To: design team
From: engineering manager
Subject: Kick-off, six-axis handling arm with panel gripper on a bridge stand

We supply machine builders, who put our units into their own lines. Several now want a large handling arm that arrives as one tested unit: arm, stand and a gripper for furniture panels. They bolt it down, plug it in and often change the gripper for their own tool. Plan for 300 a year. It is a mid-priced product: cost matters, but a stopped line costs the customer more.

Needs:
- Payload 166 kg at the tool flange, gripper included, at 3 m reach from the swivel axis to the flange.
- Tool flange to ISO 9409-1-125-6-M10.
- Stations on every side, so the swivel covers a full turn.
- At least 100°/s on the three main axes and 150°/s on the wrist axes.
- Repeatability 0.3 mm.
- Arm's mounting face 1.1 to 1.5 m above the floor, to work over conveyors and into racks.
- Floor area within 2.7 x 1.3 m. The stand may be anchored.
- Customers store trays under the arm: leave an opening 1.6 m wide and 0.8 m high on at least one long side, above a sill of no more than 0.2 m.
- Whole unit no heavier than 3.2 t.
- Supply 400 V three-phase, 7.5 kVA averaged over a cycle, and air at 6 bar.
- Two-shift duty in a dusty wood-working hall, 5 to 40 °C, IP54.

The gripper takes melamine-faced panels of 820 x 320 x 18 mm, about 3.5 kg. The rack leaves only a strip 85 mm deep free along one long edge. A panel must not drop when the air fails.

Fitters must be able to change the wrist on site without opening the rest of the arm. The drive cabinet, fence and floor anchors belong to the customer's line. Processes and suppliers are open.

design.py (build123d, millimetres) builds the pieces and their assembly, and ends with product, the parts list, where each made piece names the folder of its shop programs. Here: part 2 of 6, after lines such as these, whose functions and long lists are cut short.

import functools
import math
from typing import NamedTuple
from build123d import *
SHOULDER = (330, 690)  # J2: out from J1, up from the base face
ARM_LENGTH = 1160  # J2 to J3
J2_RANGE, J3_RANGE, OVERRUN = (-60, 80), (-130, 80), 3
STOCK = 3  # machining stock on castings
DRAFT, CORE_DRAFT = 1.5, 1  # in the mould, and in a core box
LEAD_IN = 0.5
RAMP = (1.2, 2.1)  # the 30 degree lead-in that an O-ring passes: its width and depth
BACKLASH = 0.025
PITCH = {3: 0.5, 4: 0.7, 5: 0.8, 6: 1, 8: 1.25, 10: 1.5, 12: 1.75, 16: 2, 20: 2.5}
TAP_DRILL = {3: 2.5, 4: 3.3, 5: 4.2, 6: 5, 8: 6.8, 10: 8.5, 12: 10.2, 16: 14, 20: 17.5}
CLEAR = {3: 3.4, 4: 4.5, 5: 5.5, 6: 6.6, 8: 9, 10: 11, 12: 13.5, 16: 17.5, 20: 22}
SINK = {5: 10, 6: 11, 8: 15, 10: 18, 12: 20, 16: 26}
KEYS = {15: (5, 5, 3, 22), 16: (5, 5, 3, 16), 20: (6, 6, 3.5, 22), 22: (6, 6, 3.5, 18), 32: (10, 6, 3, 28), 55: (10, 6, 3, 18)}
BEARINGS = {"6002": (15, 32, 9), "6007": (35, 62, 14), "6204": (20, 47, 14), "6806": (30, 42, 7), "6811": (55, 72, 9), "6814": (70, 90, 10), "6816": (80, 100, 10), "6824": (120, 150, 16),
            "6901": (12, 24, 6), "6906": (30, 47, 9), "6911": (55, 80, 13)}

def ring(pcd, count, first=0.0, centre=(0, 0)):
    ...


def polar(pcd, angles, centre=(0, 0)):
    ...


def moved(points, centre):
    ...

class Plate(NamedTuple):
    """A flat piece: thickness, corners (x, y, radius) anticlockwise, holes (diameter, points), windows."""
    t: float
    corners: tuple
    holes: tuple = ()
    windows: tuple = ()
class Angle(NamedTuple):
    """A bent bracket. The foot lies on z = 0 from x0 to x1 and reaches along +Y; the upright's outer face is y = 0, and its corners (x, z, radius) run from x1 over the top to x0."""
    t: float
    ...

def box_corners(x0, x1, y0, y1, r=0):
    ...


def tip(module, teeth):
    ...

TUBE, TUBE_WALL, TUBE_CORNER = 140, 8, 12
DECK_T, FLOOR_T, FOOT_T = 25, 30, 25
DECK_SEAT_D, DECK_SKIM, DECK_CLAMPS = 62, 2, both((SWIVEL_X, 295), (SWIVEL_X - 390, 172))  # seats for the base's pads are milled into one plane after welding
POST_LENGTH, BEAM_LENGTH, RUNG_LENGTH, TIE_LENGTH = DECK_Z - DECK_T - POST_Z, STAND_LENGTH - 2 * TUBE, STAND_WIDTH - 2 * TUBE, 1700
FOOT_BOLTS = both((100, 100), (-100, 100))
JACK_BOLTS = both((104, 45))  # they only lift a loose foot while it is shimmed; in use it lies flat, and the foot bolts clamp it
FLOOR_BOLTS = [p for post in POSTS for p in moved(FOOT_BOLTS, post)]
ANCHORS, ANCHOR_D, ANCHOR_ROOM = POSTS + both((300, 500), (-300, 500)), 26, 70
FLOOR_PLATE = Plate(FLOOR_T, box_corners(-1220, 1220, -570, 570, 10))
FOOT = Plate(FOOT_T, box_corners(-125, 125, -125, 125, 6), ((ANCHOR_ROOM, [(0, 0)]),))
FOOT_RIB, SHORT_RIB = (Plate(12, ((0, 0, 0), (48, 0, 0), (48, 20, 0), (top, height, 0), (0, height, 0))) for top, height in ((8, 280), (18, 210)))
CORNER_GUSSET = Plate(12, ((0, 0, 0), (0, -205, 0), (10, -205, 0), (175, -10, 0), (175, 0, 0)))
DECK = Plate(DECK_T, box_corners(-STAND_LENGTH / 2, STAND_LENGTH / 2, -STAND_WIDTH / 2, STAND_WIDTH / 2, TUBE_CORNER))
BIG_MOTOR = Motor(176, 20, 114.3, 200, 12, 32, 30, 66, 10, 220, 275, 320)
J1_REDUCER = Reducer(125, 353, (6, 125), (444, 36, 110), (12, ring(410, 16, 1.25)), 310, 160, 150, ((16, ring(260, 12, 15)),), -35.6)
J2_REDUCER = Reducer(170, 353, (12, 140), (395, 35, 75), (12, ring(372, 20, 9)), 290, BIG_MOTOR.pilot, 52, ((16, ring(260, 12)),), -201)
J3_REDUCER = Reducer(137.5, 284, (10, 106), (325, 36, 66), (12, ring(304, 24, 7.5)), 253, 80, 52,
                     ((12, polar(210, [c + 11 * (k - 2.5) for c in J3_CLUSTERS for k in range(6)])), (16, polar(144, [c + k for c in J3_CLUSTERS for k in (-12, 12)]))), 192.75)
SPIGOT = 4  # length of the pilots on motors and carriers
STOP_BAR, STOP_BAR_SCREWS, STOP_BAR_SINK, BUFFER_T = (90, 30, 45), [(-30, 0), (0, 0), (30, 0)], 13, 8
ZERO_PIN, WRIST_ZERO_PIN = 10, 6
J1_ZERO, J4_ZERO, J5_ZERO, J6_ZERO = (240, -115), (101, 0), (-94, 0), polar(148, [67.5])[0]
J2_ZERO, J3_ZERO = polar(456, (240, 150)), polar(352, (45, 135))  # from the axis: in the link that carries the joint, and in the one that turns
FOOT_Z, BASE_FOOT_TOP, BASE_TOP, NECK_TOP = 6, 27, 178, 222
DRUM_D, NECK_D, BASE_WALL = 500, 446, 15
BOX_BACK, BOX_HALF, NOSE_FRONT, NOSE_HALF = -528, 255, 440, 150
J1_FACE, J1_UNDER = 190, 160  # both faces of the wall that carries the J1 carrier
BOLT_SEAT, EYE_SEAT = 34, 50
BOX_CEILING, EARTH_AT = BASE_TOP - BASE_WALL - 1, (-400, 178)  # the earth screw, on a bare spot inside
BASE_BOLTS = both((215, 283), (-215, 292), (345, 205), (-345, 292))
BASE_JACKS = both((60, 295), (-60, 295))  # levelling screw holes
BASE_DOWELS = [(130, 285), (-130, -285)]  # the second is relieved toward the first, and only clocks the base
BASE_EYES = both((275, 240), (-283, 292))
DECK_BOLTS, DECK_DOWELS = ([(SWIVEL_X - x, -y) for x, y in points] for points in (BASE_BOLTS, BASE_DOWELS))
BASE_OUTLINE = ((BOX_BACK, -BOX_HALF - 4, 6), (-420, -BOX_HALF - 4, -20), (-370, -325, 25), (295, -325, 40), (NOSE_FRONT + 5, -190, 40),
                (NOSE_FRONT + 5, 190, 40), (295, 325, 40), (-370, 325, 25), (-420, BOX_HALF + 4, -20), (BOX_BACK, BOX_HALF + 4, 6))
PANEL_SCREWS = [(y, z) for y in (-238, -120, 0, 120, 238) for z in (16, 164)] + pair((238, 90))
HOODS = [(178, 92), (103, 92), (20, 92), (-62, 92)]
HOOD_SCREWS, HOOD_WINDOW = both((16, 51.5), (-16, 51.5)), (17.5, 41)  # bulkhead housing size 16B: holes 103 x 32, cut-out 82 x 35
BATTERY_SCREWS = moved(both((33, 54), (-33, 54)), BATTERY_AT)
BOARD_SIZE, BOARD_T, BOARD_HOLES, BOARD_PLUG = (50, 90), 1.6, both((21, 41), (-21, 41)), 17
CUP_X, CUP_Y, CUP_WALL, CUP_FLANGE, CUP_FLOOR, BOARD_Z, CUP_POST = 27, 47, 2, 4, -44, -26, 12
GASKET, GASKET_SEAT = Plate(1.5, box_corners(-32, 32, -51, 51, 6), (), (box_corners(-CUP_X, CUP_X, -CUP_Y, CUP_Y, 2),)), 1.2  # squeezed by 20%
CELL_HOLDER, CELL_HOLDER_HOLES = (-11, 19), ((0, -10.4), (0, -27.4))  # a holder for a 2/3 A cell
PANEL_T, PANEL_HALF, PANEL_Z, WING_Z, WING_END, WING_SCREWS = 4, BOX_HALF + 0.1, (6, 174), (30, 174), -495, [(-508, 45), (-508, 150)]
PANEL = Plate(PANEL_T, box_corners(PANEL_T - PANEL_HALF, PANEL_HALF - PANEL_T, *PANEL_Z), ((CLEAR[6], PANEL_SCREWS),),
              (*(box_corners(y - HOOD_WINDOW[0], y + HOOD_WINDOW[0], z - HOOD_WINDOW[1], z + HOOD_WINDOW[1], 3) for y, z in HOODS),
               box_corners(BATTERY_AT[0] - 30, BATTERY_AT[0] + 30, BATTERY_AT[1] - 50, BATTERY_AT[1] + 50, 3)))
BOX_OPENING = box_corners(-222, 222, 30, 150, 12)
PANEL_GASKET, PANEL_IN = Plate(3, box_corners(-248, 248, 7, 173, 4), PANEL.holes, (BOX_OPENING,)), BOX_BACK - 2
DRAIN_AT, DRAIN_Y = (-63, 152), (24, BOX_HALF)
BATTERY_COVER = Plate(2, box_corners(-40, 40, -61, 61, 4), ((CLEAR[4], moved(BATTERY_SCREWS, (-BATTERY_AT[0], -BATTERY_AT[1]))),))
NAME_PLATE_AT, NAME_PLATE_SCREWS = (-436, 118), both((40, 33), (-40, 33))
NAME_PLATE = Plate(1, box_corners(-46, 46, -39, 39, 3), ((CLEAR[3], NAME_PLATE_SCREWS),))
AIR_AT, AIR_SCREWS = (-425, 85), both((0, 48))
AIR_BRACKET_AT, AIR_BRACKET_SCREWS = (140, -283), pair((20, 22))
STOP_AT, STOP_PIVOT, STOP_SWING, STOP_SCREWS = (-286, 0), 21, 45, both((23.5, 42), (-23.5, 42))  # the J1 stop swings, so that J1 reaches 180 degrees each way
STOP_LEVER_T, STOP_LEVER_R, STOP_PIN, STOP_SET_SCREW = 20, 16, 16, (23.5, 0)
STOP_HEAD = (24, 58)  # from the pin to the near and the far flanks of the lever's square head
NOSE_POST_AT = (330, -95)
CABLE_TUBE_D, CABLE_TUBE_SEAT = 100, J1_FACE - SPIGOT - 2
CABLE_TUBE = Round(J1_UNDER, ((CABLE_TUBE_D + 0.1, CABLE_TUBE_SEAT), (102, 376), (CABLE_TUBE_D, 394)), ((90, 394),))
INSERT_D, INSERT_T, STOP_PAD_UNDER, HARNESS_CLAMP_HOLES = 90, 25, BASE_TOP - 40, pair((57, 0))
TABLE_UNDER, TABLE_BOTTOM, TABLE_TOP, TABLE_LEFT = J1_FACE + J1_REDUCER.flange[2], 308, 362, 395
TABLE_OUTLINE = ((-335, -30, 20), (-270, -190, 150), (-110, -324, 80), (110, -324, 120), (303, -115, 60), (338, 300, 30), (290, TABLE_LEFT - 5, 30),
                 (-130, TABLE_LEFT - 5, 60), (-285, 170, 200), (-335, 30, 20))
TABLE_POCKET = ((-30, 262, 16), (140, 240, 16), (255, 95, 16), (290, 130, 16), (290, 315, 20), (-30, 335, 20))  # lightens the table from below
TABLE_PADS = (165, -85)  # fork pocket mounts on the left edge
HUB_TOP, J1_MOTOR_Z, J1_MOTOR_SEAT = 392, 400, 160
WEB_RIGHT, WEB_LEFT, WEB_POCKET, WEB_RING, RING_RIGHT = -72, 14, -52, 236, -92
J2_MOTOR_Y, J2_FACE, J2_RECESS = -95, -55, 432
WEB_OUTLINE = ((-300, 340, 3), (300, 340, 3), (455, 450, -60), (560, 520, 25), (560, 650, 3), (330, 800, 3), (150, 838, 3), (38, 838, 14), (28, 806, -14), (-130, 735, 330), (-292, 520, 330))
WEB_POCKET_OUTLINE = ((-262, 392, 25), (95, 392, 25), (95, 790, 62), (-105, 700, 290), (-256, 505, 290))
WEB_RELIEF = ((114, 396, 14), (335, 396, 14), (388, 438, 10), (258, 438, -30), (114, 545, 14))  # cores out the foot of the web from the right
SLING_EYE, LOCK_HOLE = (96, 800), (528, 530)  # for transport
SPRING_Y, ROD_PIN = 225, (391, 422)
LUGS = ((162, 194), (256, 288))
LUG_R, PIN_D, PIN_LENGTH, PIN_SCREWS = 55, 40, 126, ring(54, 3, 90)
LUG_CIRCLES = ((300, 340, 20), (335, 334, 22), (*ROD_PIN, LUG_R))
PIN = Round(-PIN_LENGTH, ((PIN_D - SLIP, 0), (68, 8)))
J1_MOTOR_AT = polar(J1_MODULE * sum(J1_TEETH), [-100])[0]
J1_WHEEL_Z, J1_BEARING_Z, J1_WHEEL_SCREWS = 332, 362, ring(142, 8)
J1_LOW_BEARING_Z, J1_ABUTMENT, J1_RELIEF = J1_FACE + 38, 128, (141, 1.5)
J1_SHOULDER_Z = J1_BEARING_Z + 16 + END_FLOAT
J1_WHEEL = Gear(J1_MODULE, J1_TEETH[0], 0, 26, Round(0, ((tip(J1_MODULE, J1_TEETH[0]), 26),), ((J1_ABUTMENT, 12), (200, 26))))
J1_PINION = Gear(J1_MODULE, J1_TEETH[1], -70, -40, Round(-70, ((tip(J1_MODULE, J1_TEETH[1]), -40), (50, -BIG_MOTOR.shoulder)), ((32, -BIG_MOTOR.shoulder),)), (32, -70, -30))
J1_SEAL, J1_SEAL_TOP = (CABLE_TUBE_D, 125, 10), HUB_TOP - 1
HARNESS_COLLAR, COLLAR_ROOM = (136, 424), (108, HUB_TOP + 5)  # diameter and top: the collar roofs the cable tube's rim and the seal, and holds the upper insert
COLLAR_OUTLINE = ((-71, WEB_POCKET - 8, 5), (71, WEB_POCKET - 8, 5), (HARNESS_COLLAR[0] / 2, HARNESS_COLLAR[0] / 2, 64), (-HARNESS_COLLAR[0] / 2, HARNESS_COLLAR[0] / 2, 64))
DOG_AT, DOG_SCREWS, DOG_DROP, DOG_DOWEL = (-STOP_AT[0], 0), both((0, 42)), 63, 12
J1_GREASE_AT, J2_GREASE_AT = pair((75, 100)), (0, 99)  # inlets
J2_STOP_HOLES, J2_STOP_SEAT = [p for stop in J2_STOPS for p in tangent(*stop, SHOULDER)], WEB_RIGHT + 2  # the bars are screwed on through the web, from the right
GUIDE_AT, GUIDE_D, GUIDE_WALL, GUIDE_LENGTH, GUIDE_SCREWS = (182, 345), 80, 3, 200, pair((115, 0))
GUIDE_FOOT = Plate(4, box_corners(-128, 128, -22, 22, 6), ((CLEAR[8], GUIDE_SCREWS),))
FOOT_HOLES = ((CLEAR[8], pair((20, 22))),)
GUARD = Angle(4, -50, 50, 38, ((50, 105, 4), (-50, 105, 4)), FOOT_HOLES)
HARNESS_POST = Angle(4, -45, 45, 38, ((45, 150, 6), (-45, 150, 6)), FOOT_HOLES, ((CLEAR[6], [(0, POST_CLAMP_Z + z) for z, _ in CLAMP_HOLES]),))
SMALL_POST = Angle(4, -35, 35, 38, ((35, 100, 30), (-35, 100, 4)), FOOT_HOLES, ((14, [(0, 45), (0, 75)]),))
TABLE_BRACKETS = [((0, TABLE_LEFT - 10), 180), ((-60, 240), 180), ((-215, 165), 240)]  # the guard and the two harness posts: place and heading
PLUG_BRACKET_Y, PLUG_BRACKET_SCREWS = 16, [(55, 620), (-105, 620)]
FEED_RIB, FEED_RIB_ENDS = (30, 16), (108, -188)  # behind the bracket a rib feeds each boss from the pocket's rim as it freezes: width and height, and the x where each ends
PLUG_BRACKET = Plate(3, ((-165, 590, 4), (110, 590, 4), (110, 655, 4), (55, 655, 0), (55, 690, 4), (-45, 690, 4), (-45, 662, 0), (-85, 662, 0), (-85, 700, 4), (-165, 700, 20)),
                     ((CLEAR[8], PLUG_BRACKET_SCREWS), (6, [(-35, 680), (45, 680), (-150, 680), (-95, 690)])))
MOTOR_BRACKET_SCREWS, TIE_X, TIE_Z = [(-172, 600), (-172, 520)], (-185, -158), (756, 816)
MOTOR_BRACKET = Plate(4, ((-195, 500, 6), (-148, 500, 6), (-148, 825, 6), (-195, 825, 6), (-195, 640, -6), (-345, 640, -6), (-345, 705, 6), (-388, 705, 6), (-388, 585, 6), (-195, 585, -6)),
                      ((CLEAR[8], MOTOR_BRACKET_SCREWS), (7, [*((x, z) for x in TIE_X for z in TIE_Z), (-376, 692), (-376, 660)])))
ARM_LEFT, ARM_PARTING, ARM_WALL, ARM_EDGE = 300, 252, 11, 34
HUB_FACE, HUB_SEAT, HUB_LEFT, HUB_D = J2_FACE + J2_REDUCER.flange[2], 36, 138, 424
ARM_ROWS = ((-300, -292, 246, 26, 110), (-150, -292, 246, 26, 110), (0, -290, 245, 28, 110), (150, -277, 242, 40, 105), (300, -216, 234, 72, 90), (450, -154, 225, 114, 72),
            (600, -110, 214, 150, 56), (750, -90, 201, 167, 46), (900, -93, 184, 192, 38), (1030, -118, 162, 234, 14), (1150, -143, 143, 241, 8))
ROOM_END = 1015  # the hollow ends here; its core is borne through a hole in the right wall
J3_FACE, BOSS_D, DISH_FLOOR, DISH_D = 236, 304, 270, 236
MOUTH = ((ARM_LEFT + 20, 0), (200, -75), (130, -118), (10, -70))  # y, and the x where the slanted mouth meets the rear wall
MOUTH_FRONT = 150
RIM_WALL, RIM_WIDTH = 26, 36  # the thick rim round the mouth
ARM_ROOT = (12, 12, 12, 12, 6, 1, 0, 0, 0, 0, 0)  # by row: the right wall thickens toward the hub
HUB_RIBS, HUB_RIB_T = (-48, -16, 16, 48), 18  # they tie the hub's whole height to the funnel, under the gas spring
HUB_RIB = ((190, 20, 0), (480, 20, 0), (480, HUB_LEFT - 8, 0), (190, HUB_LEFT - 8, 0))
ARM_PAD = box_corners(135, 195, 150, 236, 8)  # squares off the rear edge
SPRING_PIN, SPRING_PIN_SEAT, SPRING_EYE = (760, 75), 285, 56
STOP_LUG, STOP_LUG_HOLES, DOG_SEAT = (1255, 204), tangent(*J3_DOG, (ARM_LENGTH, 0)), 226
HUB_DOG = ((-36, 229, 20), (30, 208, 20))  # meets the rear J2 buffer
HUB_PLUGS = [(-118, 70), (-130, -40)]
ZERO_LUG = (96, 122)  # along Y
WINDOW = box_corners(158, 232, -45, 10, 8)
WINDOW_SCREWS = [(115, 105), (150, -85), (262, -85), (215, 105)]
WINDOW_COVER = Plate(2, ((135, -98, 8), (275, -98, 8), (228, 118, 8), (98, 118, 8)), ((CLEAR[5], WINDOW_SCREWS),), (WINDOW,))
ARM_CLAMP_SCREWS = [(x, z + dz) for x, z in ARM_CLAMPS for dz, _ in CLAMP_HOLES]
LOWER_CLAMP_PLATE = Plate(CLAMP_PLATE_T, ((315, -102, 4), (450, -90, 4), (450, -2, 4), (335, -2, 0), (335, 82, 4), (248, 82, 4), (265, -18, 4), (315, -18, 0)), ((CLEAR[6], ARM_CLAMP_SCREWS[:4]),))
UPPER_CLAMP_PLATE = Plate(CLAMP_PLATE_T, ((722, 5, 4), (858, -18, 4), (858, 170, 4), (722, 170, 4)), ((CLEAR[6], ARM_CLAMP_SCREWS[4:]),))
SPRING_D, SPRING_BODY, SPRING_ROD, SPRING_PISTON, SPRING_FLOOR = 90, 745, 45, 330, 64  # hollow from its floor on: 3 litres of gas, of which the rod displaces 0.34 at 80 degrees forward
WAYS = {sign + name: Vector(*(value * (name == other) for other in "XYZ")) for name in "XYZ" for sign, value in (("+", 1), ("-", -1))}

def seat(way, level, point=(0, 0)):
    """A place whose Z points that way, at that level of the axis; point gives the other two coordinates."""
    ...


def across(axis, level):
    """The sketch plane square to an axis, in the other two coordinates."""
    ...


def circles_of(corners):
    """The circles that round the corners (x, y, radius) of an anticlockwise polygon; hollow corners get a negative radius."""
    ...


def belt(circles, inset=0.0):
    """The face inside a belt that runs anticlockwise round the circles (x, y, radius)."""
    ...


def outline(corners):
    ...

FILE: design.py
def prism(circles, axis, start, end, draft=0.0, edge=0.0, foot=0.0):
    """A belt outline carried along an axis, leaning in by the draft toward its end, with rounded edges at the end and the foot."""
    with BuildPart() as part:
        sections = [across(axis, level) * belt(circles, inset) for level, inset in ((start, 0), (end, abs(end - start) * math.tan(math.radians(draft))))]
        if draft:
            loft(sections, ruled=True)
        else:
            extrude(sections[0], amount=abs(end - start), dir=WAYS["+" + axis] * (end - start))
        for level, radius in ((end, edge), (start, foot)):
            if radius:
                fillet(part.edges().filter_by(lambda e: all(abs((e @ t).dot(WAYS["+" + axis]) - level) < 1e-4 for t in (0, 0.5, 1))), radius)
    return part.part


def block(corners, *where, **how):
    return prism(circles_of(tuple(corners)), *where, **how)


def boss(axis, point, d, start, end, draft=0.0, edge=0.0):
    """A round boss along an axis, d across at its start."""
    height = abs(end - start)
    top = d / 2 - height * math.tan(math.radians(draft))
    return seat("+-"[end < start] + axis, start, point) * revolved(((0, 0, 0), (d / 2, 0, 0), (top, height, edge), (0, height, 0)))


@functools.cache
def revolved(section):
    """A solid about Z from its half section: corners (r, z) or (r, z, radius), anticlockwise."""
    with BuildPart() as part:
        with BuildSketch(Plane.XZ):
            add(outline([(*p, 0)[:3] for p in section]))
        revolve(axis=Axis.Z)
    return part.part


def is_groove(steps, k, inward):
    return 0 < k < len(steps) - 1 and all((steps[j][0] - steps[k][0]) * inward > 0 for j in (k - 1, k + 1))


def contour(start, steps, inward):
    """Points (r, z) along turned steps, with a lead-in on each open edge; grooves keep their edges sharp."""
    points, ends = [], [start] + [z for _, z in steps]
    for k, (d, z1) in enumerate(steps):
        for z, way, j in ((ends[k], 1, k - 1), (z1, -1, k + 1)):
            inside = 0 <= j < len(steps)
            drop = (d - steps[j][0]) / 2 * inward if inside else math.inf
            broken = d and drop >= 2 * LEAD_IN and not (inside and (ends[j + 1] - ends[j] < 2.5 or is_groove(steps, j, inward)))
            points += [(d / 2 - inward * LEAD_IN, z), (d / 2, z + way * LEAD_IN)][::way] if broken else [(d / 2, z)]
    return points


def turned(shape):
    bore = contour(shape.start, shape.inside or ((0, shape.end),), -1)
    return revolved(tuple(contour(shape.start, shape.outside, 1) + bore[::-1]))


class Cut(NamedTuple):
    """A machined feature, entered at level from the side that way points to. was: the cored diameter that the tool finds there."""
    kind: str
    way: str
    level: float
    points: list
    d: float
    depth: float
    was: float = 0
    lead: tuple = (LEAD_IN, LEAD_IN)
    beyond: float = 0

    @property
    def past(self):
        """How far the drill goes on under a thread."""
        return self.beyond or 3 * PITCH[self.d]


def faced(way, level, points, d, was=0, stock=STOCK):
    return Cut("face", way, level, points, d, stock, was)


def planed(way, level, centre, size):
    """A square face."""
    return Cut("plane", way, level, [centre], size, STOCK)


def bored(way, level, point, d, depth, was=None):
    return Cut("bore", way, level, [point], d, depth, d - 2 * STOCK if was is None else was)


def cleared(*where):
    """A bore that nothing is fitted in."""
    return bored(*where)._replace(lead=())


def reducer_seat(way, level, reducer, depth):
    return bored(way, level, (0, 0), reducer.body, depth)._replace(lead=RAMP)


def drilled(way, level, points, d, depth):
    return Cut("drill", way, level, points, d, depth)


def sunk(way, level, points, d, depth):
    return Cut("sink", way, level, points, d, depth)


def reamed(way, level, points, d, depth):
    return Cut("ream", way, level, points, d, depth)


def tapped(way, level, points, m, depth):
    return Cut("tap", way, level, points, m, depth)


def gallery(way, level, point, m, length):
    """A grease hole, tapped at its mouth for a plug."""
    return tapped(way, level, [point], m, 1.6 * m)._replace(beyond=length - 1.6 * m)


def cutter(cut):
    """The room that one such feature leaves, from its mouth down along -Z."""
    r, depth = cut.d / 2, cut.depth
    if cut.kind == "face":
        return revolved(((0, 0), (r, 0), (r, depth + 1), (0, depth + 1)))
    if cut.kind == "plane":
        return block(box_corners(-r, r, -r, r), "Z", 0, depth + 1)
    if cut.kind == "bore" and cut.lead:
        return revolved(((0, -depth), (r, -depth), (r, -cut.lead[1]), (r + cut.lead[0], 0), (0, 0)))
    if cut.kind in ("tap", "ream"):
        core, floor = (TAP_DRILL[cut.d] / 2, -depth - cut.past) if cut.kind == "tap" else (r - 0.1, -depth - 1)
        return revolved(((0, floor), (core, floor), (core, -depth), (r, -depth), (r, 0), (0, 0)))
    return revolved(((0, -depth), (r, -depth), (r, 0), (0, 0)))


def machine(cuts):
    """Takes the features off the piece that is being built."""
    for cut in cuts:
        add([seat(cut.way, cut.level, point) * cutter(cut) for point in cut.points], mode=Mode.SUBTRACT)


def machined(blank, cuts):
    with BuildPart() as part:
        add(blank)
        machine(cuts)
    return part.part


def flat_face(plate):
    with BuildSketch() as sketch:
        add(outline(plate.corners))
        for d, points in plate.holes:
            with Locations(*points):
                Circle(d / 2, mode=Mode.SUBTRACT)
        for window in plate.windows:
            add(outline(window), mode=Mode.SUBTRACT)
    return sketch.sketch


def flat(plate, cuts=()):
    with BuildPart() as part:
        extrude(flat_face(plate), amount=plate.t)
        machine(cuts)
    return part.part


def bent(angle):
    """A bracket with one bend, of one thickness inside radius."""
    t, start = angle.t, 2 * angle.t
    with BuildPart() as part:
        extrude(flat_face(Plate(t, ((angle.x0, start, 0), (angle.x1, start, 0), (angle.x1, angle.foot, t), (angle.x0, angle.foot, t)), angle.foot_holes)), amount=t)
        extrude(Plane.XZ * flat_face(Plate(t, ((angle.x0, start, 0), (angle.x1, start, 0), *angle.upright), angle.upright_holes)), amount=-t)
        with BuildSketch(Plane.YZ.offset(angle.x0)):
            with Locations((start, start)):
                Circle(start)
                Circle(t, mode=Mode.SUBTRACT)
            Rectangle(start, start, align=Align.MIN, mode=Mode.INTERSECT)
        extrude(amount=angle.x1 - angle.x0)
    return part.part


def square_tube(length):
    with BuildPart() as part:
        with BuildSketch():
            RectangleRounded(TUBE, TUBE, TUBE_CORNER)
            RectangleRounded(TUBE - 2 * TUBE_WALL, TUBE - 2 * TUBE_WALL, TUBE_CORNER - TUBE_WALL, mode=Mode.SUBTRACT)
        extrude(amount=length)
    return part.part


def tooth_half(module, teeth, radius, backlash=BACKLASH):
    """Half the angle, in radians, that a 20 degree involute tooth fills at a radius."""
    pitch = module * teeth / 2
    involute = lambda r: math.tan(a := math.acos(min(1, pitch * math.cos(math.radians(20)) / r))) - a
    return (math.pi * module / 2 - backlash) / (2 * pitch) + involute(pitch) - involute(radius)


def flank_radii(module, teeth, low, high, count):
    """Radii from low, or from the base circle, to high, at even steps of the involute's roll."""
    base = module * teeth / 2 * math.cos(math.radians(20))
    first, last = (math.sqrt(max(0, r * r - base * base)) for r in (low, high))
    return [math.hypot(base, first + (last - first) * k / (count - 1)) for k in range(count)]


def toothed_face(module, teeth):
    """A spur gear's outline with a tooth on +X; its tips run out past the blank. A flank is one arc, on pinions two, and runs radially under the base circle."""
    pitch = module * teeth / 2
    root = pitch - 1.25 * module
    radii = flank_radii(module, teeth, root, pitch + 1.1 * module, 3 if teeth > 55 else 5)
    at = lambda k, side, r: Vector(r, 0).rotate(Axis.Z, 360 * k / teeth + side * math.degrees(tooth_half(module, teeth, r)))
    edges = []
    for k in range(teeth):
        for side in (-1, 1):
            points = [at(k, side, r) for r in radii]
            edges += [Edge.make_three_point_arc(*points[j:j + 3]) for j in range(0, len(points) - 1, 2)]
            edges += [Edge.make_line(at(k, side, root), points[0])] if radii[0] > root + 0.01 else []
        edges += [Edge.make_line(at(k, -1, radii[-1]), at(k, 1, radii[-1])), Edge.make_line(at(k, 1, root), at(k + 1, -1, root))]
    return Face(Wire(edges))


def spline_points(spline):
    """The outline of the broach, with a tooth on +X."""
    module, teeth, bore = spline
    radii = flank_radii(module, teeth, bore / 2 - 0.05, module * (teeth / 2 + 1.15), 3 if teeth > 55 else 5)
    return [p for k in range(teeth) for side in (-1, 1) for r in radii[::-side] for p in polar(2 * r, [360 * k / teeth + side * math.degrees(tooth_half(module, teeth, r, 0))])]


def spline_socket(spline, z0, z1):
    return block([(x, y, 0) for x, y in spline_points(spline)], "Z", z0, z1)


def keyway_top(bore):
    _, height, depth, _ = KEYS[bore]
    return bore / 2 + height - depth + 0.2


def keyway(bore, z0, z1):
    return block(box_corners(0, keyway_top(bore), -KEYS[bore][0] / 2, KEYS[bore][0] / 2), "Z", z0, z1)


def tooth_gaps(gear):
    with BuildPart() as gaps:
        with BuildSketch(Plane.XY.offset(gear.z0)):
            Circle(tip(gear.module, gear.teeth) / 2 + gear.module)
            add(toothed_face(gear.module, gear.teeth), mode=Mode.SUBTRACT)
        extrude(amount=gear.z1 - gear.z0)
    return gaps.part


def spur(gear, *more, cuts=()):
    """more: further rows of teeth on the same blank."""
    with BuildPart() as part:
        add(turned(gear.blank))
        add([tooth_gaps(row) for row in (gear, *more)], mode=Mode.SUBTRACT)
        if gear.key:
            add(keyway(*gear.key), mode=Mode.SUBTRACT)
        machine(cuts)
    return part.part


def key_shape(d, z, height):
    """A round-ended key, or its seat, on the +X side of a shaft."""
    width, _, depth, length = KEYS[d]
    ends = (length - width) / 2
    return prism(((0, z - ends, width / 2), (0, z + ends, width / 2)), "X", d / 2 - depth, d / 2 - depth + height)


def keyed_shaft(shaft, keys):
    with BuildPart() as part:
        add(shaft)
        add([key_shape(d, z, 10) for d, z in keys], mode=Mode.SUBTRACT)
    return part.part


def threads(cuts):
    """The tapped holes of a bought piece, as the product lists them."""
    return [{"male": False, "d": cut.d, "pitch": PITCH[cut.d], "from": list(seat(cut.way, cut.level, p).position), "to": list((seat(cut.way, cut.level, p) * Pos(0, 0, -cut.depth)).position)}
            for cut in cuts if cut.kind == "tap" for p in cut.points]


# ================================================================ stand: welded square tube
FLOOR_PLATE_CUTS = [tapped("+Z", FLOOR_T, FLOOR_BOLTS, 20, FLOOR_T + 5), drilled("+Z", FLOOR_T, ANCHORS, ANCHOR_D, FLOOR_T)]
FOOT_CUTS = [drilled("+Z", FOOT_T, FOOT_BOLTS, CLEAR[20], FOOT_T), tapped("+Z", FOOT_T, JACK_BOLTS, 16, FOOT_T + 4)]
DECK_CUTS = [tapped("+Z", DECK_T, DECK_BOLTS, 20, DECK_T + 5), drilled("+Z", DECK_T, DECK_CLAMPS, CLEAR[8], DECK_T)]
DECK_SEAT_CUTS = [faced("+Z", DECK_T - DECK_SKIM, DECK_BOLTS + DECK_DOWELS, DECK_SEAT_D, stock=DECK_SKIM), reamed("+Z", DECK_T - DECK_SKIM, DECK_DOWELS, 16, DECK_T - DECK_SKIM)]


def make_floor_plate():
    return flat(FLOOR_PLATE, FLOOR_PLATE_CUTS)


def make_foot():
    return flat(FOOT, FOOT_CUTS)


def make_foot_rib():
    return flat(FOOT_RIB)


def make_short_rib():
    return flat(SHORT_RIB)


def make_corner_gusset():
    return flat(CORNER_GUSSET)


def make_deck():
    return flat(DECK, DECK_CUTS + DECK_SEAT_CUTS)


def make_post():
    return square_tube(POST_LENGTH)


def make_beam():
    return square_tube(BEAM_LENGTH)


def make_rung():
    return square_tube(RUNG_LENGTH)


def make_tie_beam():
    return square_tube(TIE_LENGTH)


# ================================================================ base
BASE_CUTS = [
    faced("-Z", 0, BASE_BOLTS + BASE_DOWELS, 64), faced("-Z", J1_UNDER, J1_REDUCER.carrier_screws[0][1], 27),
    faced("+Z", J1_FACE, [(0, 0)], 322, CABLE_TUBE_D - 2 * STOCK),
    bored("+Z", J1_FACE, (0, 0), J1_REDUCER.spigot, J1_FACE - CABLE_TUBE_SEAT, CABLE_TUBE_D - 2 * STOCK), bored("+Z", CABLE_TUBE_SEAT, (0, 0), CABLE_TUBE_D, CABLE_TUBE_SEAT - J1_UNDER + STOCK + 1),
    faced("+Z", BOLT_SEAT, BASE_BOLTS, 46), faced("+Z", EYE_SEAT, BASE_EYES, 52),
    drilled("+Z", J1_FACE, J1_REDUCER.carrier_screws[0][1], CLEAR[16], J1_FACE - J1_UNDER), drilled("+Z", BOLT_SEAT, BASE_BOLTS, CLEAR[20], BOLT_SEAT),
    reamed("+Z", BASE_FOOT_TOP, BASE_DOWELS, 16, BASE_FOOT_TOP), tapped("+Z", EYE_SEAT, BASE_EYES, 20, 34), tapped("-Z", BOX_CEILING, [EARTH_AT], 6, 9),
    tapped("+Z", BASE_TOP, moved(STOP_SCREWS, STOP_AT), 12, 26), tapped("+Z", BASE_TOP, [(NOSE_POST_AT[0] + y, NOSE_POST_AT[1] - x) for x, y in FOOT_HOLES[0][1]], 8, 22),
    tapped("+Z", BASE_FOOT_TOP, moved(AIR_BRACKET_SCREWS, (AIR_BRACKET_AT[0], AIR_BRACKET_AT[1] - 2 * AIR_BRACKET_SCREWS[0][1])), 8, 14), reamed("+Z", BASE_TOP, [J1_ZERO], ZERO_PIN, 9),
    drilled("+Z", CABLE_TUBE_SEAT, [(DRAIN_AT[0], DRAIN_Y[0] + 16)], 8, CABLE_TUBE_SEAT - DRAIN_AT[1]), gallery("+Y", DRAIN_Y[1], DRAIN_AT, 20, DRAIN_Y[1] - DRAIN_Y[0])]
BASE_JIG_CUTS = [
    tapped("+Z", BASE_FOOT_TOP, BASE_JACKS, 10, BASE_FOOT_TOP), tapped("-X", BOX_BACK, PANEL_SCREWS, 6, 14), tapped("+Y", BOX_HALF, WING_SCREWS, 5, 10), tapped("-Y", -BOX_HALF, WING_SCREWS, 5, 10),
    tapped("+Y", BOX_HALF, moved(NAME_PLATE_SCREWS, NAME_PLATE_AT), 3, 7), tapped("-Y", -BOX_HALF, moved(AIR_SCREWS, AIR_AT), 6, 18), drilled("-Y", -BOX_HALF, [AIR_AT], 22, 20),
    tapped("-Z", STOP_PAD_UNDER, moved([(y, x) for x, y in HARNESS_CLAMP_HOLES], STOP_AT), 6, 16)]


@functools.cache
def base_body():
    with BuildPart() as body:
        add(block(BASE_OUTLINE, "Z", FOOT_Z, BASE_FOOT_TOP, DRAFT, edge=5))
        add(revolved(((0, FOOT_Z + 5), (DRUM_D / 2 + 16, FOOT_Z + 5), (DRUM_D / 2 + 15, BASE_FOOT_TOP + 1), (DRUM_D / 2 + 2, 50, 25), (DRUM_D / 2 - 2, BASE_TOP + 6, 12), (NECK_D / 2 + 1, BASE_TOP + 8, 5),
                      (NECK_D / 2, NECK_TOP, 3), (184, NECK_TOP, 3), (182, J1_FACE - 4, 3), (160, J1_FACE - 4), (158, J1_FACE + STOCK), (0, J1_FACE + STOCK))))
        add(block(box_corners(BOX_BACK, -30, -BOX_HALF, BOX_HALF, 6), "Z", FOOT_Z + 2, BASE_TOP, edge=5))
        add(block(box_corners(100, NOSE_FRONT, -NOSE_HALF, NOSE_HALF, 16), "Z", FOOT_Z + 2, BASE_TOP, 1, edge=6))
        add([boss("Z", p, 58, FOOT_Z + 8, -STOCK, 8) for p in BASE_BOLTS + BASE_DOWELS])
        add([boss("Z", p, 46, 20, BOLT_SEAT + STOCK, 8) for p in BASE_BOLTS])
        add([boss("Z", p, 52, 20, EYE_SEAT + STOCK, 4) for p in BASE_EYES])
    return body.part


@functools.cache
def base_room():
    """The hollow under the drum, the connector box and the nose, with its openings."""
    with BuildPart() as room:
        add(revolved(((0, -40), (DRUM_D / 2 - 20, -40), (DRUM_D / 2 - 20, BASE_TOP - BASE_WALL, 14), (150, BASE_TOP - BASE_WALL), (146, J1_UNDER - STOCK),
                      (CABLE_TUBE_D / 2 - STOCK, J1_UNDER - STOCK), (CABLE_TUBE_D / 2 - STOCK, J1_FACE + 30), (0, J1_FACE + 30))))
        add(block(box_corners(BOX_BACK + 20, -165, BASE_WALL - BOX_HALF, BOX_HALF - BASE_WALL, 14), "Z", -40, BOX_CEILING, edge=10))
        add(block(box_corners(165, NOSE_FRONT - 17, 17 - NOSE_HALF, NOSE_HALF - 17, 14), "Z", -40, BOX_CEILING, edge=10))
        add(block(BOX_OPENING, "X", BOX_BACK - 30, BOX_BACK + 40))
        add(Pos(*STOP_AT) * block(box_corners(-38, 38, -74, 74, 14), "Z", BASE_TOP, STOP_PAD_UNDER, 5, edge=4), mode=Mode.SUBTRACT)
        add(prism(((*DRAIN_AT, 14), (DRAIN_AT[0], BASE_TOP - 14, 14)), "Y", DRAIN_Y[1], DRAIN_Y[0] - 12, edge=4), mode=Mode.SUBTRACT)
    return room.part


@functools.cache
def base_casting():
    return base_body() - base_room()


def make_base():
    return machined(base_casting(), BASE_CUTS + BASE_JIG_CUTS)


PANEL_CUTS = [tapped("+Z", PANEL_T, [p for hood in HOODS for p in moved(HOOD_SCREWS, hood)] + BATTERY_SCREWS, 4, PANEL_T + 2)]
WING = Angle(PANEL_T, *WING_Z, 4 * PANEL_T, tuple((z, WING_END - PANEL_IN + PANEL_T, 4) for z in WING_Z[::-1]), (), ((CLEAR[5], [(z, x - PANEL_IN + PANEL_T) for x, z in WING_SCREWS]),))


def make_connector_panel():
    wing = Pos(PANEL_HALF + PANEL_T, 0) * Rot(0, 0, 90) * bent(WING)
    with BuildPart() as part:
        extrude(flat_face(PANEL), amount=PANEL_T)
        add([wing, wing.mirror(Plane.YZ)])
        machine(PANEL_CUTS)
    return part.part


def make_panel_gasket():
    return flat(PANEL_GASKET)


def make_battery_cover():
    return flat(BATTERY_COVER)


def make_battery_gasket():
    return flat(GASKET)


def make_battery_cup():
    with BuildPart() as part:
        extrude(flat_face(BATTERY_COVER), amount=CUP_FLANGE)
        add(block(box_corners(-CUP_X - CUP_WALL, CUP_X + CUP_WALL, -CUP_Y - CUP_WALL, CUP_Y + CUP_WALL, 4), "Z", 0, CUP_FLOOR - CUP_WALL))
        for x, y, floor in ((CUP_X, CUP_Y, BOARD_Z), (CUP_X, CUP_Y - CUP_POST, CUP_FLOOR), (CUP_X - CUP_POST, CUP_Y, CUP_FLOOR)):
            add(block(box_corners(-x, x, -y, y, 2), "Z", floor, CUP_FLANGE), mode=Mode.SUBTRACT)
        extrude(across("Z", CUP_FLANGE) * belt(circles_of(GASKET.corners), -0.4), amount=-GASKET_SEAT, mode=Mode.SUBTRACT)
        machine([drilled("+Z", CUP_FLOOR, [(BOARD_PLUG, 0)], 12.4, CUP_WALL), drilled("+Z", BOARD_Z, BOARD_HOLES, 2.3, 10)])
    return part.part


def make_battery_board():
    return flat(Plate(BOARD_T, box_corners(-BOARD_SIZE[0] / 2, BOARD_SIZE[0] / 2, -BOARD_SIZE[1] / 2, BOARD_SIZE[1] / 2), ((3.2, BOARD_HOLES + moved(CELL_HOLDER_HOLES, CELL_HOLDER)),)))


def make_name_plate():
    return flat(NAME_PLATE)


def make_cable_tube():
    return turned(CABLE_TUBE)


def make_small_post():
    return bent(SMALL_POST)


STOP_BLOCK = (36, 60, STOP_PIVOT - STOP_LEVER_R - 1, STOP_PIVOT + STOP_HEAD[0])  # half length, half width, floor, height
STOP_BLOCK_CUTS = [drilled("+Z", STOP_BLOCK[3], STOP_SCREWS, CLEAR[12], STOP_BLOCK[3]), sunk("+Z", STOP_BLOCK[3], STOP_SCREWS, SINK[12], STOP_BAR_SINK)]
STOP_PIN_CUTS = [reamed("+X", STOP_BLOCK[0], [(0, STOP_PIVOT)], STOP_PIN, 2 * STOP_BLOCK[0]), tapped("+Z", STOP_BLOCK[3], [STOP_SET_SCREW], 6, 19)]
STOP_SLOT = (STOP_LEVER_T + 1, 93, 6.5)  # width, length, corner radius


def make_stop_block():
    half_length, half_width, floor, height = STOP_BLOCK
    with BuildPart() as part:
        Box(2 * half_length, 2 * half_width, height, align=(Align.CENTER, Align.CENTER, Align.MIN))
        with BuildSketch(Plane.XY.offset(floor)):
            RectangleRounded(*STOP_SLOT)
        extrude(amount=height, mode=Mode.SUBTRACT)
        machine(STOP_BLOCK_CUTS + STOP_PIN_CUTS)
    return part.part


# The lever as it lies thrown: one flank of its head rests flat on the block, and the next stands square to the dog.
STOP_LEVER_HALF = ((42, STOP_HEAD[0] - 3, -3), (STOP_HEAD[1] - 2, STOP_HEAD[0] + 2, 2), (STOP_HEAD[1] - 2, 47, 2))
STOP_LEVER_CIRCLES = ((0, 0, STOP_LEVER_R), *STOP_LEVER_HALF, *((y, x, r) for x, y, r in STOP_LEVER_HALF[::-1]))
STOP_LEVER_CUTS = [reamed("+Z", STOP_LEVER_T, [(0, 0)], STOP_PIN + 0.1, STOP_LEVER_T)]


def make_stop_lever():
    return machined(prism(STOP_LEVER_CIRCLES, "Z", 0, STOP_LEVER_T), STOP_LEVER_CUTS)


# ================================================================ turret
J1_CENTRE = (0, 0)


def motor_screws(motor, centre=(0, 0)):
    return ring(motor.pcd, 4, 45, centre)


TABLE_SCREWS = [*moved(GUIDE_SCREWS, GUIDE_AT), *(tuple(Vector(at) + Vector(p).rotate(Axis.Z, turn))[:2] for at, turn in TABLE_BRACKETS for p in FOOT_HOLES[0][1])]

TURRET_CUTS = [
    faced("-Z", TABLE_UNDER, [J1_CENTRE], 476, J1_REDUCER.body - 2 * STOCK), reducer_seat("-Z", TABLE_UNDER, J1_REDUCER, 20),
    bored("-Z", J1_BEARING_Z - 1, J1_CENTRE, BEARINGS["6824"][1], J1_SHOULDER_Z - J1_BEARING_Z + 1, J1_SEAL[1] - 2 * STOCK), cleared("-Z", J1_SHOULDER_Z, J1_CENTRE, *J1_RELIEF, J1_SEAL[1] - 2 * STOCK),
    bored("-Z", J1_SHOULDER_Z + J1_RELIEF[1], J1_CENTRE, J1_SEAL[1], J1_SEAL_TOP - J1_SHOULDER_Z - J1_RELIEF[1], COLLAR_ROOM[0]), cleared("-Z", COLLAR_ROOM[1], J1_CENTRE, INSERT_D, HARNESS_COLLAR[1] - COLLAR_ROOM[1] + 1),
    faced("-Z", TABLE_UNDER + 4, [DOG_AT], 116), tapped("-Z", TABLE_UNDER, J1_REDUCER.case_screws[1], 12, 23), tapped("-Z", TABLE_UNDER + 4, moved(DOG_SCREWS, DOG_AT), 12, 25),
    reamed("-Z", TABLE_UNDER + 4, [DOG_AT], DOG_DOWEL, 16), reamed("+Z", TABLE_TOP, [J1_ZERO], ZERO_PIN, TABLE_TOP - TABLE_BOTTOM), reamed("+Y", WEB_LEFT, moved(J2_ZERO[:1], SHOULDER), ZERO_PIN, 15),
    planed("+Z", J1_MOTOR_Z, J1_MOTOR_AT, J1_MOTOR_SEAT + 1), bored("+Z", J1_MOTOR_Z, J1_MOTOR_AT, BIG_MOTOR.pilot, 6, 76),
    tapped("+Z", J1_MOTOR_Z, motor_screws(BIG_MOTOR, J1_MOTOR_AT), 12, 24),
    faced("-Y", J2_MOTOR_Y, [SHOULDER], 304, BIG_MOTOR.pilot - 2 * STOCK), bored("-Y", J2_MOTOR_Y, SHOULDER, BIG_MOTOR.pilot, J2_FACE - J2_MOTOR_Y + STOCK),
    drilled("-Y", J2_MOTOR_Y, moved(J2_REDUCER.carrier_screws[0][1], SHOULDER), CLEAR[16], J2_FACE - J2_MOTOR_Y + STOCK), tapped("-Y", J2_MOTOR_Y, motor_screws(BIG_MOTOR, SHOULDER), 12, 24),
    faced("+Y", J2_FACE, [SHOULDER], 304, BIG_MOTOR.pilot - 2 * STOCK), faced("+Y", LUGS[1][1], [ROD_PIN], 84),
    bored("+Y", LUGS[1][1], ROD_PIN, PIN_D, LUGS[1][1] - LUGS[0][0], 0), tapped("+Y", LUGS[1][1], [(ROD_PIN[0] + a, ROD_PIN[1] - b) for a, b in PIN_SCREWS], 6, 14),
    faced("-Y", J2_STOP_SEAT, J2_STOP_HOLES, 22, stock=J2_STOP_SEAT - RING_RIGHT), drilled("-Y", J2_STOP_SEAT, J2_STOP_HOLES, CLEAR[12], WEB_LEFT - J2_STOP_SEAT),
    gallery("-Y", J2_MOTOR_Y, *moved([J2_GREASE_AT], SHOULDER), 10, J2_FACE - J2_MOTOR_Y + 1), drilled("+Y", WEB_LEFT, [LOCK_HOLE], 18, WEB_LEFT - WEB_RIGHT)]
TURRET_JIG_CUTS = [
    tapped("+Z", TABLE_TOP, TABLE_SCREWS[:4], 8, TABLE_TOP - TABLE_BOTTOM + 4), tapped("+Z", TABLE_TOP, TABLE_SCREWS[4:], 8, 20),
    tapped("+Y", PLUG_BRACKET_Y, PLUG_BRACKET_SCREWS, 8, 16), tapped("-Y", WEB_RIGHT, MOTOR_BRACKET_SCREWS, 8, WEB_POCKET - WEB_RIGHT + 8),
    tapped("+Z", HUB_TOP, J1_GREASE_AT, 10, 33), tapped("+Y", TABLE_LEFT + 2, [(x, 334) for x in TABLE_PADS], 20, 30)]


@functools.cache
def turret_body():
    with BuildPart() as body:
        add(block(TABLE_OUTLINE, "Z", TABLE_BOTTOM, TABLE_TOP, DRAFT, edge=6))
        add(boss("Z", J1_CENTRE, 472, TABLE_BOTTOM + 2, TABLE_UNDER - STOCK, 10))
        add(prism(((DOG_AT[0], -42, 14), (DOG_AT[0], 42, 14)), "Z", TABLE_BOTTOM + 2, TABLE_UNDER + 4 - STOCK, 10))
        add([block(box_corners(x - 34, x + 34, TABLE_BOTTOM + 3, TABLE_TOP - 3, 9), "Y", TABLE_LEFT - 30, TABLE_LEFT + 2) for x in TABLE_PADS])
        add(boss("Z", J1_CENTRE, 350, TABLE_TOP - 4, HUB_TOP, 12, edge=10))
        for half, foot, top in ((BIG_MOTOR.square / 2, TABLE_TOP - 4, J1_MOTOR_Z - 3), (J1_MOTOR_SEAT / 2, J1_MOTOR_Z - 5, J1_MOTOR_Z + STOCK)):
            add(Pos(*J1_MOTOR_AT) * block(box_corners(-half, half, -half, half, 10), "Z", foot, top, 2))
        with BuildPart():  # the web: an arch that carries the shoulder's ring
            add(block(WEB_OUTLINE, "Y", WEB_LEFT, WEB_RIGHT, CORE_DRAFT))
            add(boss("Y", SHOULDER, 2 * WEB_RING, WEB_LEFT, RING_RIGHT, CORE_DRAFT, edge=10))
            add(boss("Y", SHOULDER, 300, RING_RIGHT + 2, J2_MOTOR_Y - STOCK, 10))
        add([prism(LUG_CIRCLES, "Y", sum(lug) / 2, face, DRAFT, edge=3) for lug in LUGS for face in lug])
        add(block(COLLAR_OUTLINE, "Z", HUB_TOP - 4, HARNESS_COLLAR[1], edge=4))
        add(boss("Y", ROD_PIN, 80, LUGS[1][1] - 2, LUGS[1][1] + STOCK, 10))
        add([boss("Y", p, 36, WEB_POCKET - 2, PLUG_BRACKET_Y, 4) for p in PLUG_BRACKET_SCREWS])
    return body.part


def table_pocket():
    return block(TABLE_POCKET, "Z", TABLE_BOTTOM, TABLE_TOP - 18, 5, edge=8)


@functools.cache
def turret_room():
    """The J1 gear room under the table, which also cores out the motor's pad and the foot of the web."""
    rough = J1_REDUCER.body / 2 - STOCK
    with BuildPart() as room:
        add(revolved(((0, TABLE_UNDER - STOCK), (rough, TABLE_UNDER - STOCK), (rough, TABLE_UNDER + 27, 4), (150, TABLE_UNDER + 27, 3), (150, J1_BEARING_Z + 2, 5), (88, J1_BEARING_Z + 2), (85, J1_BEARING_Z - 1),
                      (J1_SEAL[1] / 2 - STOCK, J1_BEARING_Z - 1), (J1_SEAL[1] / 2 - STOCK, J1_SEAL_TOP - STOCK), (COLLAR_ROOM[0] / 2, J1_SEAL_TOP - STOCK), (COLLAR_ROOM[0] / 2, COLLAR_ROOM[1], 3),
                      (INSERT_D / 2 - STOCK, COLLAR_ROOM[1]), (INSERT_D / 2 - STOCK, HARNESS_COLLAR[1]), (0, HARNESS_COLLAR[1]))))
        add(boss("Z", J1_MOTOR_AT, 76, TABLE_UNDER + 19, J1_MOTOR_Z + STOCK))
        add(Pos(*J1_MOTOR_AT) * block(box_corners(-72, 72, -72, 50, 44), "Z", 336, 380, edge=8, foot=8))
        add([block(box_corners(x0, x1, WEB_POCKET - 2, WEB_LEFT - 18, 14), "Z", 339, 375, edge=8, foot=8) for x0, x1 in ((-278, -120), (120, 280))])
    return room.part


@functools.cache
def web_hollows():
    """What is cored into the web from the left: the pocket, round the harness collar and the bracket's bosses with their ribs, and the J2 reducer's recess."""
    with BuildPart() as hollows:
        add(block(WEB_POCKET_OUTLINE, "Y", WEB_LEFT + 1, WEB_POCKET, 4, edge=12))
        add([block(COLLAR_OUTLINE, "Z", HUB_TOP - 4, HARNESS_COLLAR[1], edge=4), *(boss("Y", p, 36, WEB_POCKET - 2, PLUG_BRACKET_Y, 4) for p in PLUG_BRACKET_SCREWS)], mode=Mode.SUBTRACT)
        add([prism([(x, z, FEED_RIB[0] / 2) for x in (start, end)], "Y", WEB_POCKET - 1, WEB_POCKET + FEED_RIB[1], 4, edge=3) for (start, z), end in zip(PLUG_BRACKET_SCREWS, FEED_RIB_ENDS)], mode=Mode.SUBTRACT)
        add(seat("+Y", 0, SHOULDER) * revolved(((0, J2_MOTOR_Y - 10), (BIG_MOTOR.pilot / 2 - STOCK, J2_MOTOR_Y - 10), (BIG_MOTOR.pilot / 2 - STOCK, J2_FACE + STOCK), (148, J2_FACE + STOCK), (152, J2_FACE - 8),
                                                (J2_RECESS / 2 - 4, J2_FACE - 8, 12), (J2_RECESS / 2, WEB_LEFT + 10), (0, WEB_LEFT + 10))))
    return hollows.part


@functools.cache
def turret_casting():
    with BuildPart() as casting:
        add(turret_body())
        add([block(WEB_RELIEF, "Y", WEB_RIGHT - 1, WEB_LEFT - 22, CORE_DRAFT, edge=6), boss("Y", SLING_EYE, 36, WEB_RIGHT - 1, WEB_LEFT + 1, CORE_DRAFT)], mode=Mode.SUBTRACT)
        add([web_hollows(), table_pocket()], mode=Mode.SUBTRACT)
        add(turret_room(), mode=Mode.SUBTRACT)
    return casting.part


def make_turret():
    return machined(turret_casting(), TURRET_CUTS + TURRET_JIG_CUTS)


J1_WHEEL_CUTS = [drilled("+Z", J1_WHEEL.blank.inside[0][1], J1_WHEEL_SCREWS, CLEAR[8], J1_WHEEL.blank.inside[0][1])]


def make_j1_wheel():
    return spur(J1_WHEEL, cuts=J1_WHEEL_CUTS)


def make_j1_pinion():
    return spur(J1_PINION)


PIN_CUTS = [drilled("+Z", PIN.end, PIN_SCREWS, CLEAR[6], PIN.end)]


def make_spring_pin():
    return machined(turned(PIN), PIN_CUTS)


DOG = Plate(24, ((-56, 0, 0), (-56, -18, 2), (-17, -18, -6), (-17, -DOG_DROP, 2), (17, -DOG_DROP, 2), (17, -18, -6), (56, -18, 2), (56, 0, 0)))
DOG_CUTS = [drilled("+Y", 0, [(y, DOG.t / 2) for _, y in DOG_SCREWS], CLEAR[12], 18), reamed("+Y", 0, [(0, DOG.t / 2)], DOG_DOWEL, 16)]


def make_stop_dog():
    return flat(DOG, DOG_CUTS)


STOP_BAR_CUTS = [drilled("+Z", STOP_BAR[2], STOP_BAR_SCREWS, CLEAR[12], STOP_BAR[2]), sunk("+Z", STOP_BAR[2], STOP_BAR_SCREWS, SINK[12], STOP_BAR_SINK)]
TAPPED_BAR_CUTS = [tapped("-Z", 0, STOP_BAR_SCREWS, 12, 30)]


def stop_pad(screws, start, end):
    """A cast pad under a stop bar's screws."""
    return prism([(*p, 18) for p in screws[::2]], "Y", start, end, 3, edge=2)


def sawn_bar(cuts):
    with BuildPart() as part:
        Box(*STOP_BAR, align=(Align.CENTER, Align.CENTER, Align.MIN))
        machine(cuts)
    return part.part


def make_stop_bar():
    return sawn_bar(STOP_BAR_CUTS)


def make_tapped_stop_bar():
    return sawn_bar(TAPPED_BAR_CUTS)


BUFFER = Plate(BUFFER_T, box_corners(-STOP_BAR[1] / 2, STOP_BAR[1] / 2, 0, STOP_BAR[2], 2))


def make_buffer():
    return flat(BUFFER)


def make_guide_tube():
    with BuildPart() as part:
        with BuildSketch():
            Circle(GUIDE_D / 2)
            Circle(GUIDE_D / 2 - GUIDE_WALL, mode=Mode.SUBTRACT)
        extrude(amount=GUIDE_LENGTH)
    return part.part


def make_guide_foot():
    return flat(GUIDE_FOOT)


def make_cable_guard():
    return bent(GUARD)


def make_harness_post():
    return bent(HARNESS_POST)


def make_plug_bracket():
    return flat(PLUG_BRACKET)


def make_motor_bracket():
    return flat(MOTOR_BRACKET)


# ================================================================ lower arm: a hollow funnel with the gas spring inside
def arm_section(row, wall=0.0, root=0.0):
    """The lower arm's outline across its length: widest at the parting, flat on the left."""
    x, front, rear, right, radius = row
    front, rear, right, left = front + wall, rear - wall - root / 3, right + wall + root, ARM_LEFT - wall
    lean = [(ARM_PARTING - right) * math.tan(math.radians(3)), abs(left - ARM_PARTING) * math.tan(math.radians(6))]
    near, far = max(min(ARM_EDGE, radius * 2) - wall, 6), max(radius - wall, 6)
    waist = [] if wall else [(ARM_PARTING, front, 0), (ARM_PARTING, rear, 0)]
    corners = [(right, front + lean[0], far), *waist[:1], (left, front + lean[1] * (not wall), near), (left, rear - lean[1] * (not wall), near), *waist[1:], (right, rear - lean[0], far)]
    return across("X", x) * outline(corners)


@functools.cache
def arm_skin():
    with BuildPart() as skin:
        loft([arm_section(row) for row in ARM_ROWS])
    return skin.part


@functools.cache
def arm_hub():
    return seat("+Y", 0) * revolved(((0, HUB_FACE - STOCK), (HUB_D / 2 - 3, HUB_FACE - STOCK), (HUB_D / 2, HUB_LEFT - 14, 10), (HUB_D / 2 - 14, HUB_LEFT, 10), (0, HUB_LEFT)))


@functools.cache
def arm_body():
    """The funnel, run on past its mouth, with the elbow boss and the stop lug."""
    lug = ((ARM_LENGTH - 40, 60, 60), (ARM_LENGTH + 90, 30, 50), (*STOP_LUG, 34))
    with BuildPart() as body:
        add(arm_skin())
        add(seat("+Y", 0, (ARM_LENGTH, 0)) * revolved(((0, J3_FACE - STOCK), (128, J3_FACE - STOCK), (130, J3_FACE + 4), (BOSS_D / 2 - 1, J3_FACE + 4, 4), (BOSS_D / 2, ARM_PARTING),
                                                      (BOSS_D / 2 - 4, ARM_LEFT - 1, 16), (0, ARM_LEFT - 1))))
        add(prism(lug, "Y", ARM_PARTING, ARM_PARTING + 22, 3, edge=5))
        add(prism(lug, "Y", ARM_PARTING, ARM_PARTING - 10, 3, edge=3))
        add(stop_pad(STOP_LUG_HOLES, ARM_PARTING - 5, DOG_SEAT))
        add(block(ARM_PAD, "Y", ARM_PARTING + 8, ARM_LEFT - 1, 3, edge=3))
    return body.part


@functools.cache
def arm_room():
    with BuildPart() as room:
        loft([arm_section(row, ARM_WALL, root) for row, root in zip(ARM_ROWS, ARM_ROOT)])
        split(bisect_by=Plane.YZ.offset(ROOM_END), keep=Keep.BOTTOM)
        add(arm_rim(), mode=Mode.SUBTRACT)
        add([Rot(0, -angle, 0) * block(HUB_RIB, "Z", -HUB_RIB_T / 2, HUB_RIB_T / 2, edge=4, foot=4) for angle in HUB_RIBS], mode=Mode.SUBTRACT)
        add(arm_dish(ARM_WALL), mode=Mode.SUBTRACT)
        add([boss("Y", SPRING_PIN, 84, *span) for span in ((150, SPRING_Y - SPRING_EYE / 2 - 3), (ARM_LEFT, SPRING_Y + SPRING_EYE / 2 + 3))], mode=Mode.SUBTRACT)
    return room.part


@functools.cache
def arm_mouth(deeper=0):
    with BuildPart() as mouth:
        loft([across("Y", y) * outline(((-420, -320, 0), (MOUTH_FRONT + 12 + deeper, -320, 0), (x - 12 + deeper, 280, 0), (-420, 280, 0))) for y, x in MOUTH], ruled=True)
    return mouth.part


def arm_rim():
    """What the rim takes from the funnel's room. It is relieved where the gas spring lies with the arm at its forward stop."""
    eye, top = (Vector(ROD_PIN) - Vector(SHOULDER)).rotate(Axis.Z, J2_RANGE[1] + OVERRUN - 90), Vector(SPRING_PIN)
    with BuildPart() as rim:
        add(arm_mouth(RIM_WIDTH))
        loft([arm_section(row, RIM_WALL, ARM_ROOT[0] / 2) for row in ARM_ROWS[:6]], mode=Mode.SUBTRACT)
        add(Plane((top.X, SPRING_Y, top.Y), z_dir=(eye.X - top.X, 0, eye.Y - top.Y)) * boss("Z", (0, 0), SPRING_D + 10, 0, (eye - top).length), mode=Mode.SUBTRACT)
    return rim.part


@functools.cache
def arm_cup():
    rough, clear, end = J2_REDUCER.body / 2 - STOCK, J2_REDUCER.body / 2 + 2, HUB_FACE + HUB_SEAT
    return seat("+Y", 0) * revolved(((0, -20), (rough, -20), (rough, end - 6), (clear, end - 1), (clear, 92, 4), (152, 92, 4), (152, HUB_LEFT - 16, 5), (0, HUB_LEFT - 16)))


def arm_dish(wall=0):
    """The pear-shaped hollow round the J3 screws, or with a wall its back."""
    return prism(((ARM_LENGTH, 0, DISH_D / 2 + 12 + wall), (945, 55, 62 + wall)), "Y", ARM_LEFT + 1, DISH_FLOOR + STOCK - wall, 20, edge=5 + wall)


ARM_CORE_HOLE = (SPRING_PIN[0] + 72, 10)


@functools.cache
def lower_arm_casting():
    with BuildPart() as casting:
        add(arm_body())
        add(arm_room(), mode=Mode.SUBTRACT)
        add(arm_mouth(), mode=Mode.SUBTRACT)
        add(arm_hub())
        add(prism(HUB_DOG, "Y", 110, HUB_FACE + 4, DRAFT, edge=3, foot=3))
        add(prism(((*J2_ZERO[1], 14), (*(0.82 * v for v in J2_ZERO[1]), 28)), "Y", *ZERO_LUG, edge=3, foot=3))
        add(arm_cup(), mode=Mode.SUBTRACT)
        add(block(WINDOW, "Y", ARM_LEFT - 20, ARM_LEFT + 10), mode=Mode.SUBTRACT)
        add(boss("Y", ARM_CORE_HOLE, 50, 210, 150), mode=Mode.SUBTRACT)
        add(arm_dish(), mode=Mode.SUBTRACT)
    return casting.part


J3_SCREWS = [(m, moved(points, (ARM_LENGTH, 0))) for m, points in J3_REDUCER.carrier_screws]
LOWER_ARM_CUTS = [
    faced("-Y", HUB_FACE, [(0, 0)], HUB_D, J2_REDUCER.body - 2 * STOCK), reducer_seat("-Y", HUB_FACE, J2_REDUCER, HUB_SEAT), tapped("-Y", HUB_FACE, J2_REDUCER.case_screws[1], 12, 24),
    faced("-Y", J3_FACE, [(ARM_LENGTH, 0)], 262), bored("-Y", J3_FACE, (ARM_LENGTH, 0), J3_REDUCER.spigot, SPIGOT + 2, 0),
    faced("+Y", DISH_FLOOR, [(ARM_LENGTH, 0)], DISH_D - 2), *(drilled("+Y", DISH_FLOOR, points, CLEAR[m], DISH_FLOOR - J3_FACE + STOCK) for m, points in J3_SCREWS),
    bored("+Y", ARM_LEFT + 1, SPRING_PIN, 70, ARM_LEFT + 1 - SPRING_PIN_SEAT, 0), bored("+Y", SPRING_PIN_SEAT, SPRING_PIN, PIN_D, 130, 0),
    tapped("+Y", SPRING_PIN_SEAT, [(SPRING_PIN[0] + a, SPRING_PIN[1] - b) for a, b in PIN_SCREWS], 6, 14),
    tapped("+Y", ARM_LEFT, ARM_CLAMP_SCREWS, 6, ARM_WALL + 3), tapped("+Y", ARM_LEFT, WINDOW_SCREWS, 5, ARM_WALL + 2), drilled("+Y", ARM_PARTING + 22, [STOP_LUG], 20, 40),
    reamed("+Y", ZERO_LUG[1], J2_ZERO[1:], ZERO_PIN, ZERO_LUG[1] - ZERO_LUG[0]), reamed("+Y", ARM_PARTING + 22, moved(J3_ZERO[:1], (ARM_LENGTH, 0)), ZERO_PIN, ARM_PARTING + 22 - DOG_SEAT),
    gallery("+Y", DISH_FLOOR, (ARM_LENGTH, 0), 10, DISH_FLOOR - J3_FACE)]
LOWER_ARM_JIG_CUTS = [tapped("+Y", HUB_LEFT, HUB_PLUGS, 10, 20), tapped("+Y", ARM_PARTING + 22, STOP_LUG_HOLES, 12, ARM_PARTING + 26 - DOG_SEAT)]


def make_lower_arm():
    return machined(lower_arm_casting(), LOWER_ARM_CUTS + LOWER_ARM_JIG_CUTS)


def make_window_cover():
    return flat(WINDOW_COVER)


def make_lower_clamp_plate():
    return flat(LOWER_CLAMP_PLATE)


def make_upper_clamp_plate():
    return flat(UPPER_CLAMP_PLATE)


# ================================================================ elbow housing: the J3 ring and the wrist motors' gear case
GEAR_ROOM_D, PINION_ROOM_D = 178, 68
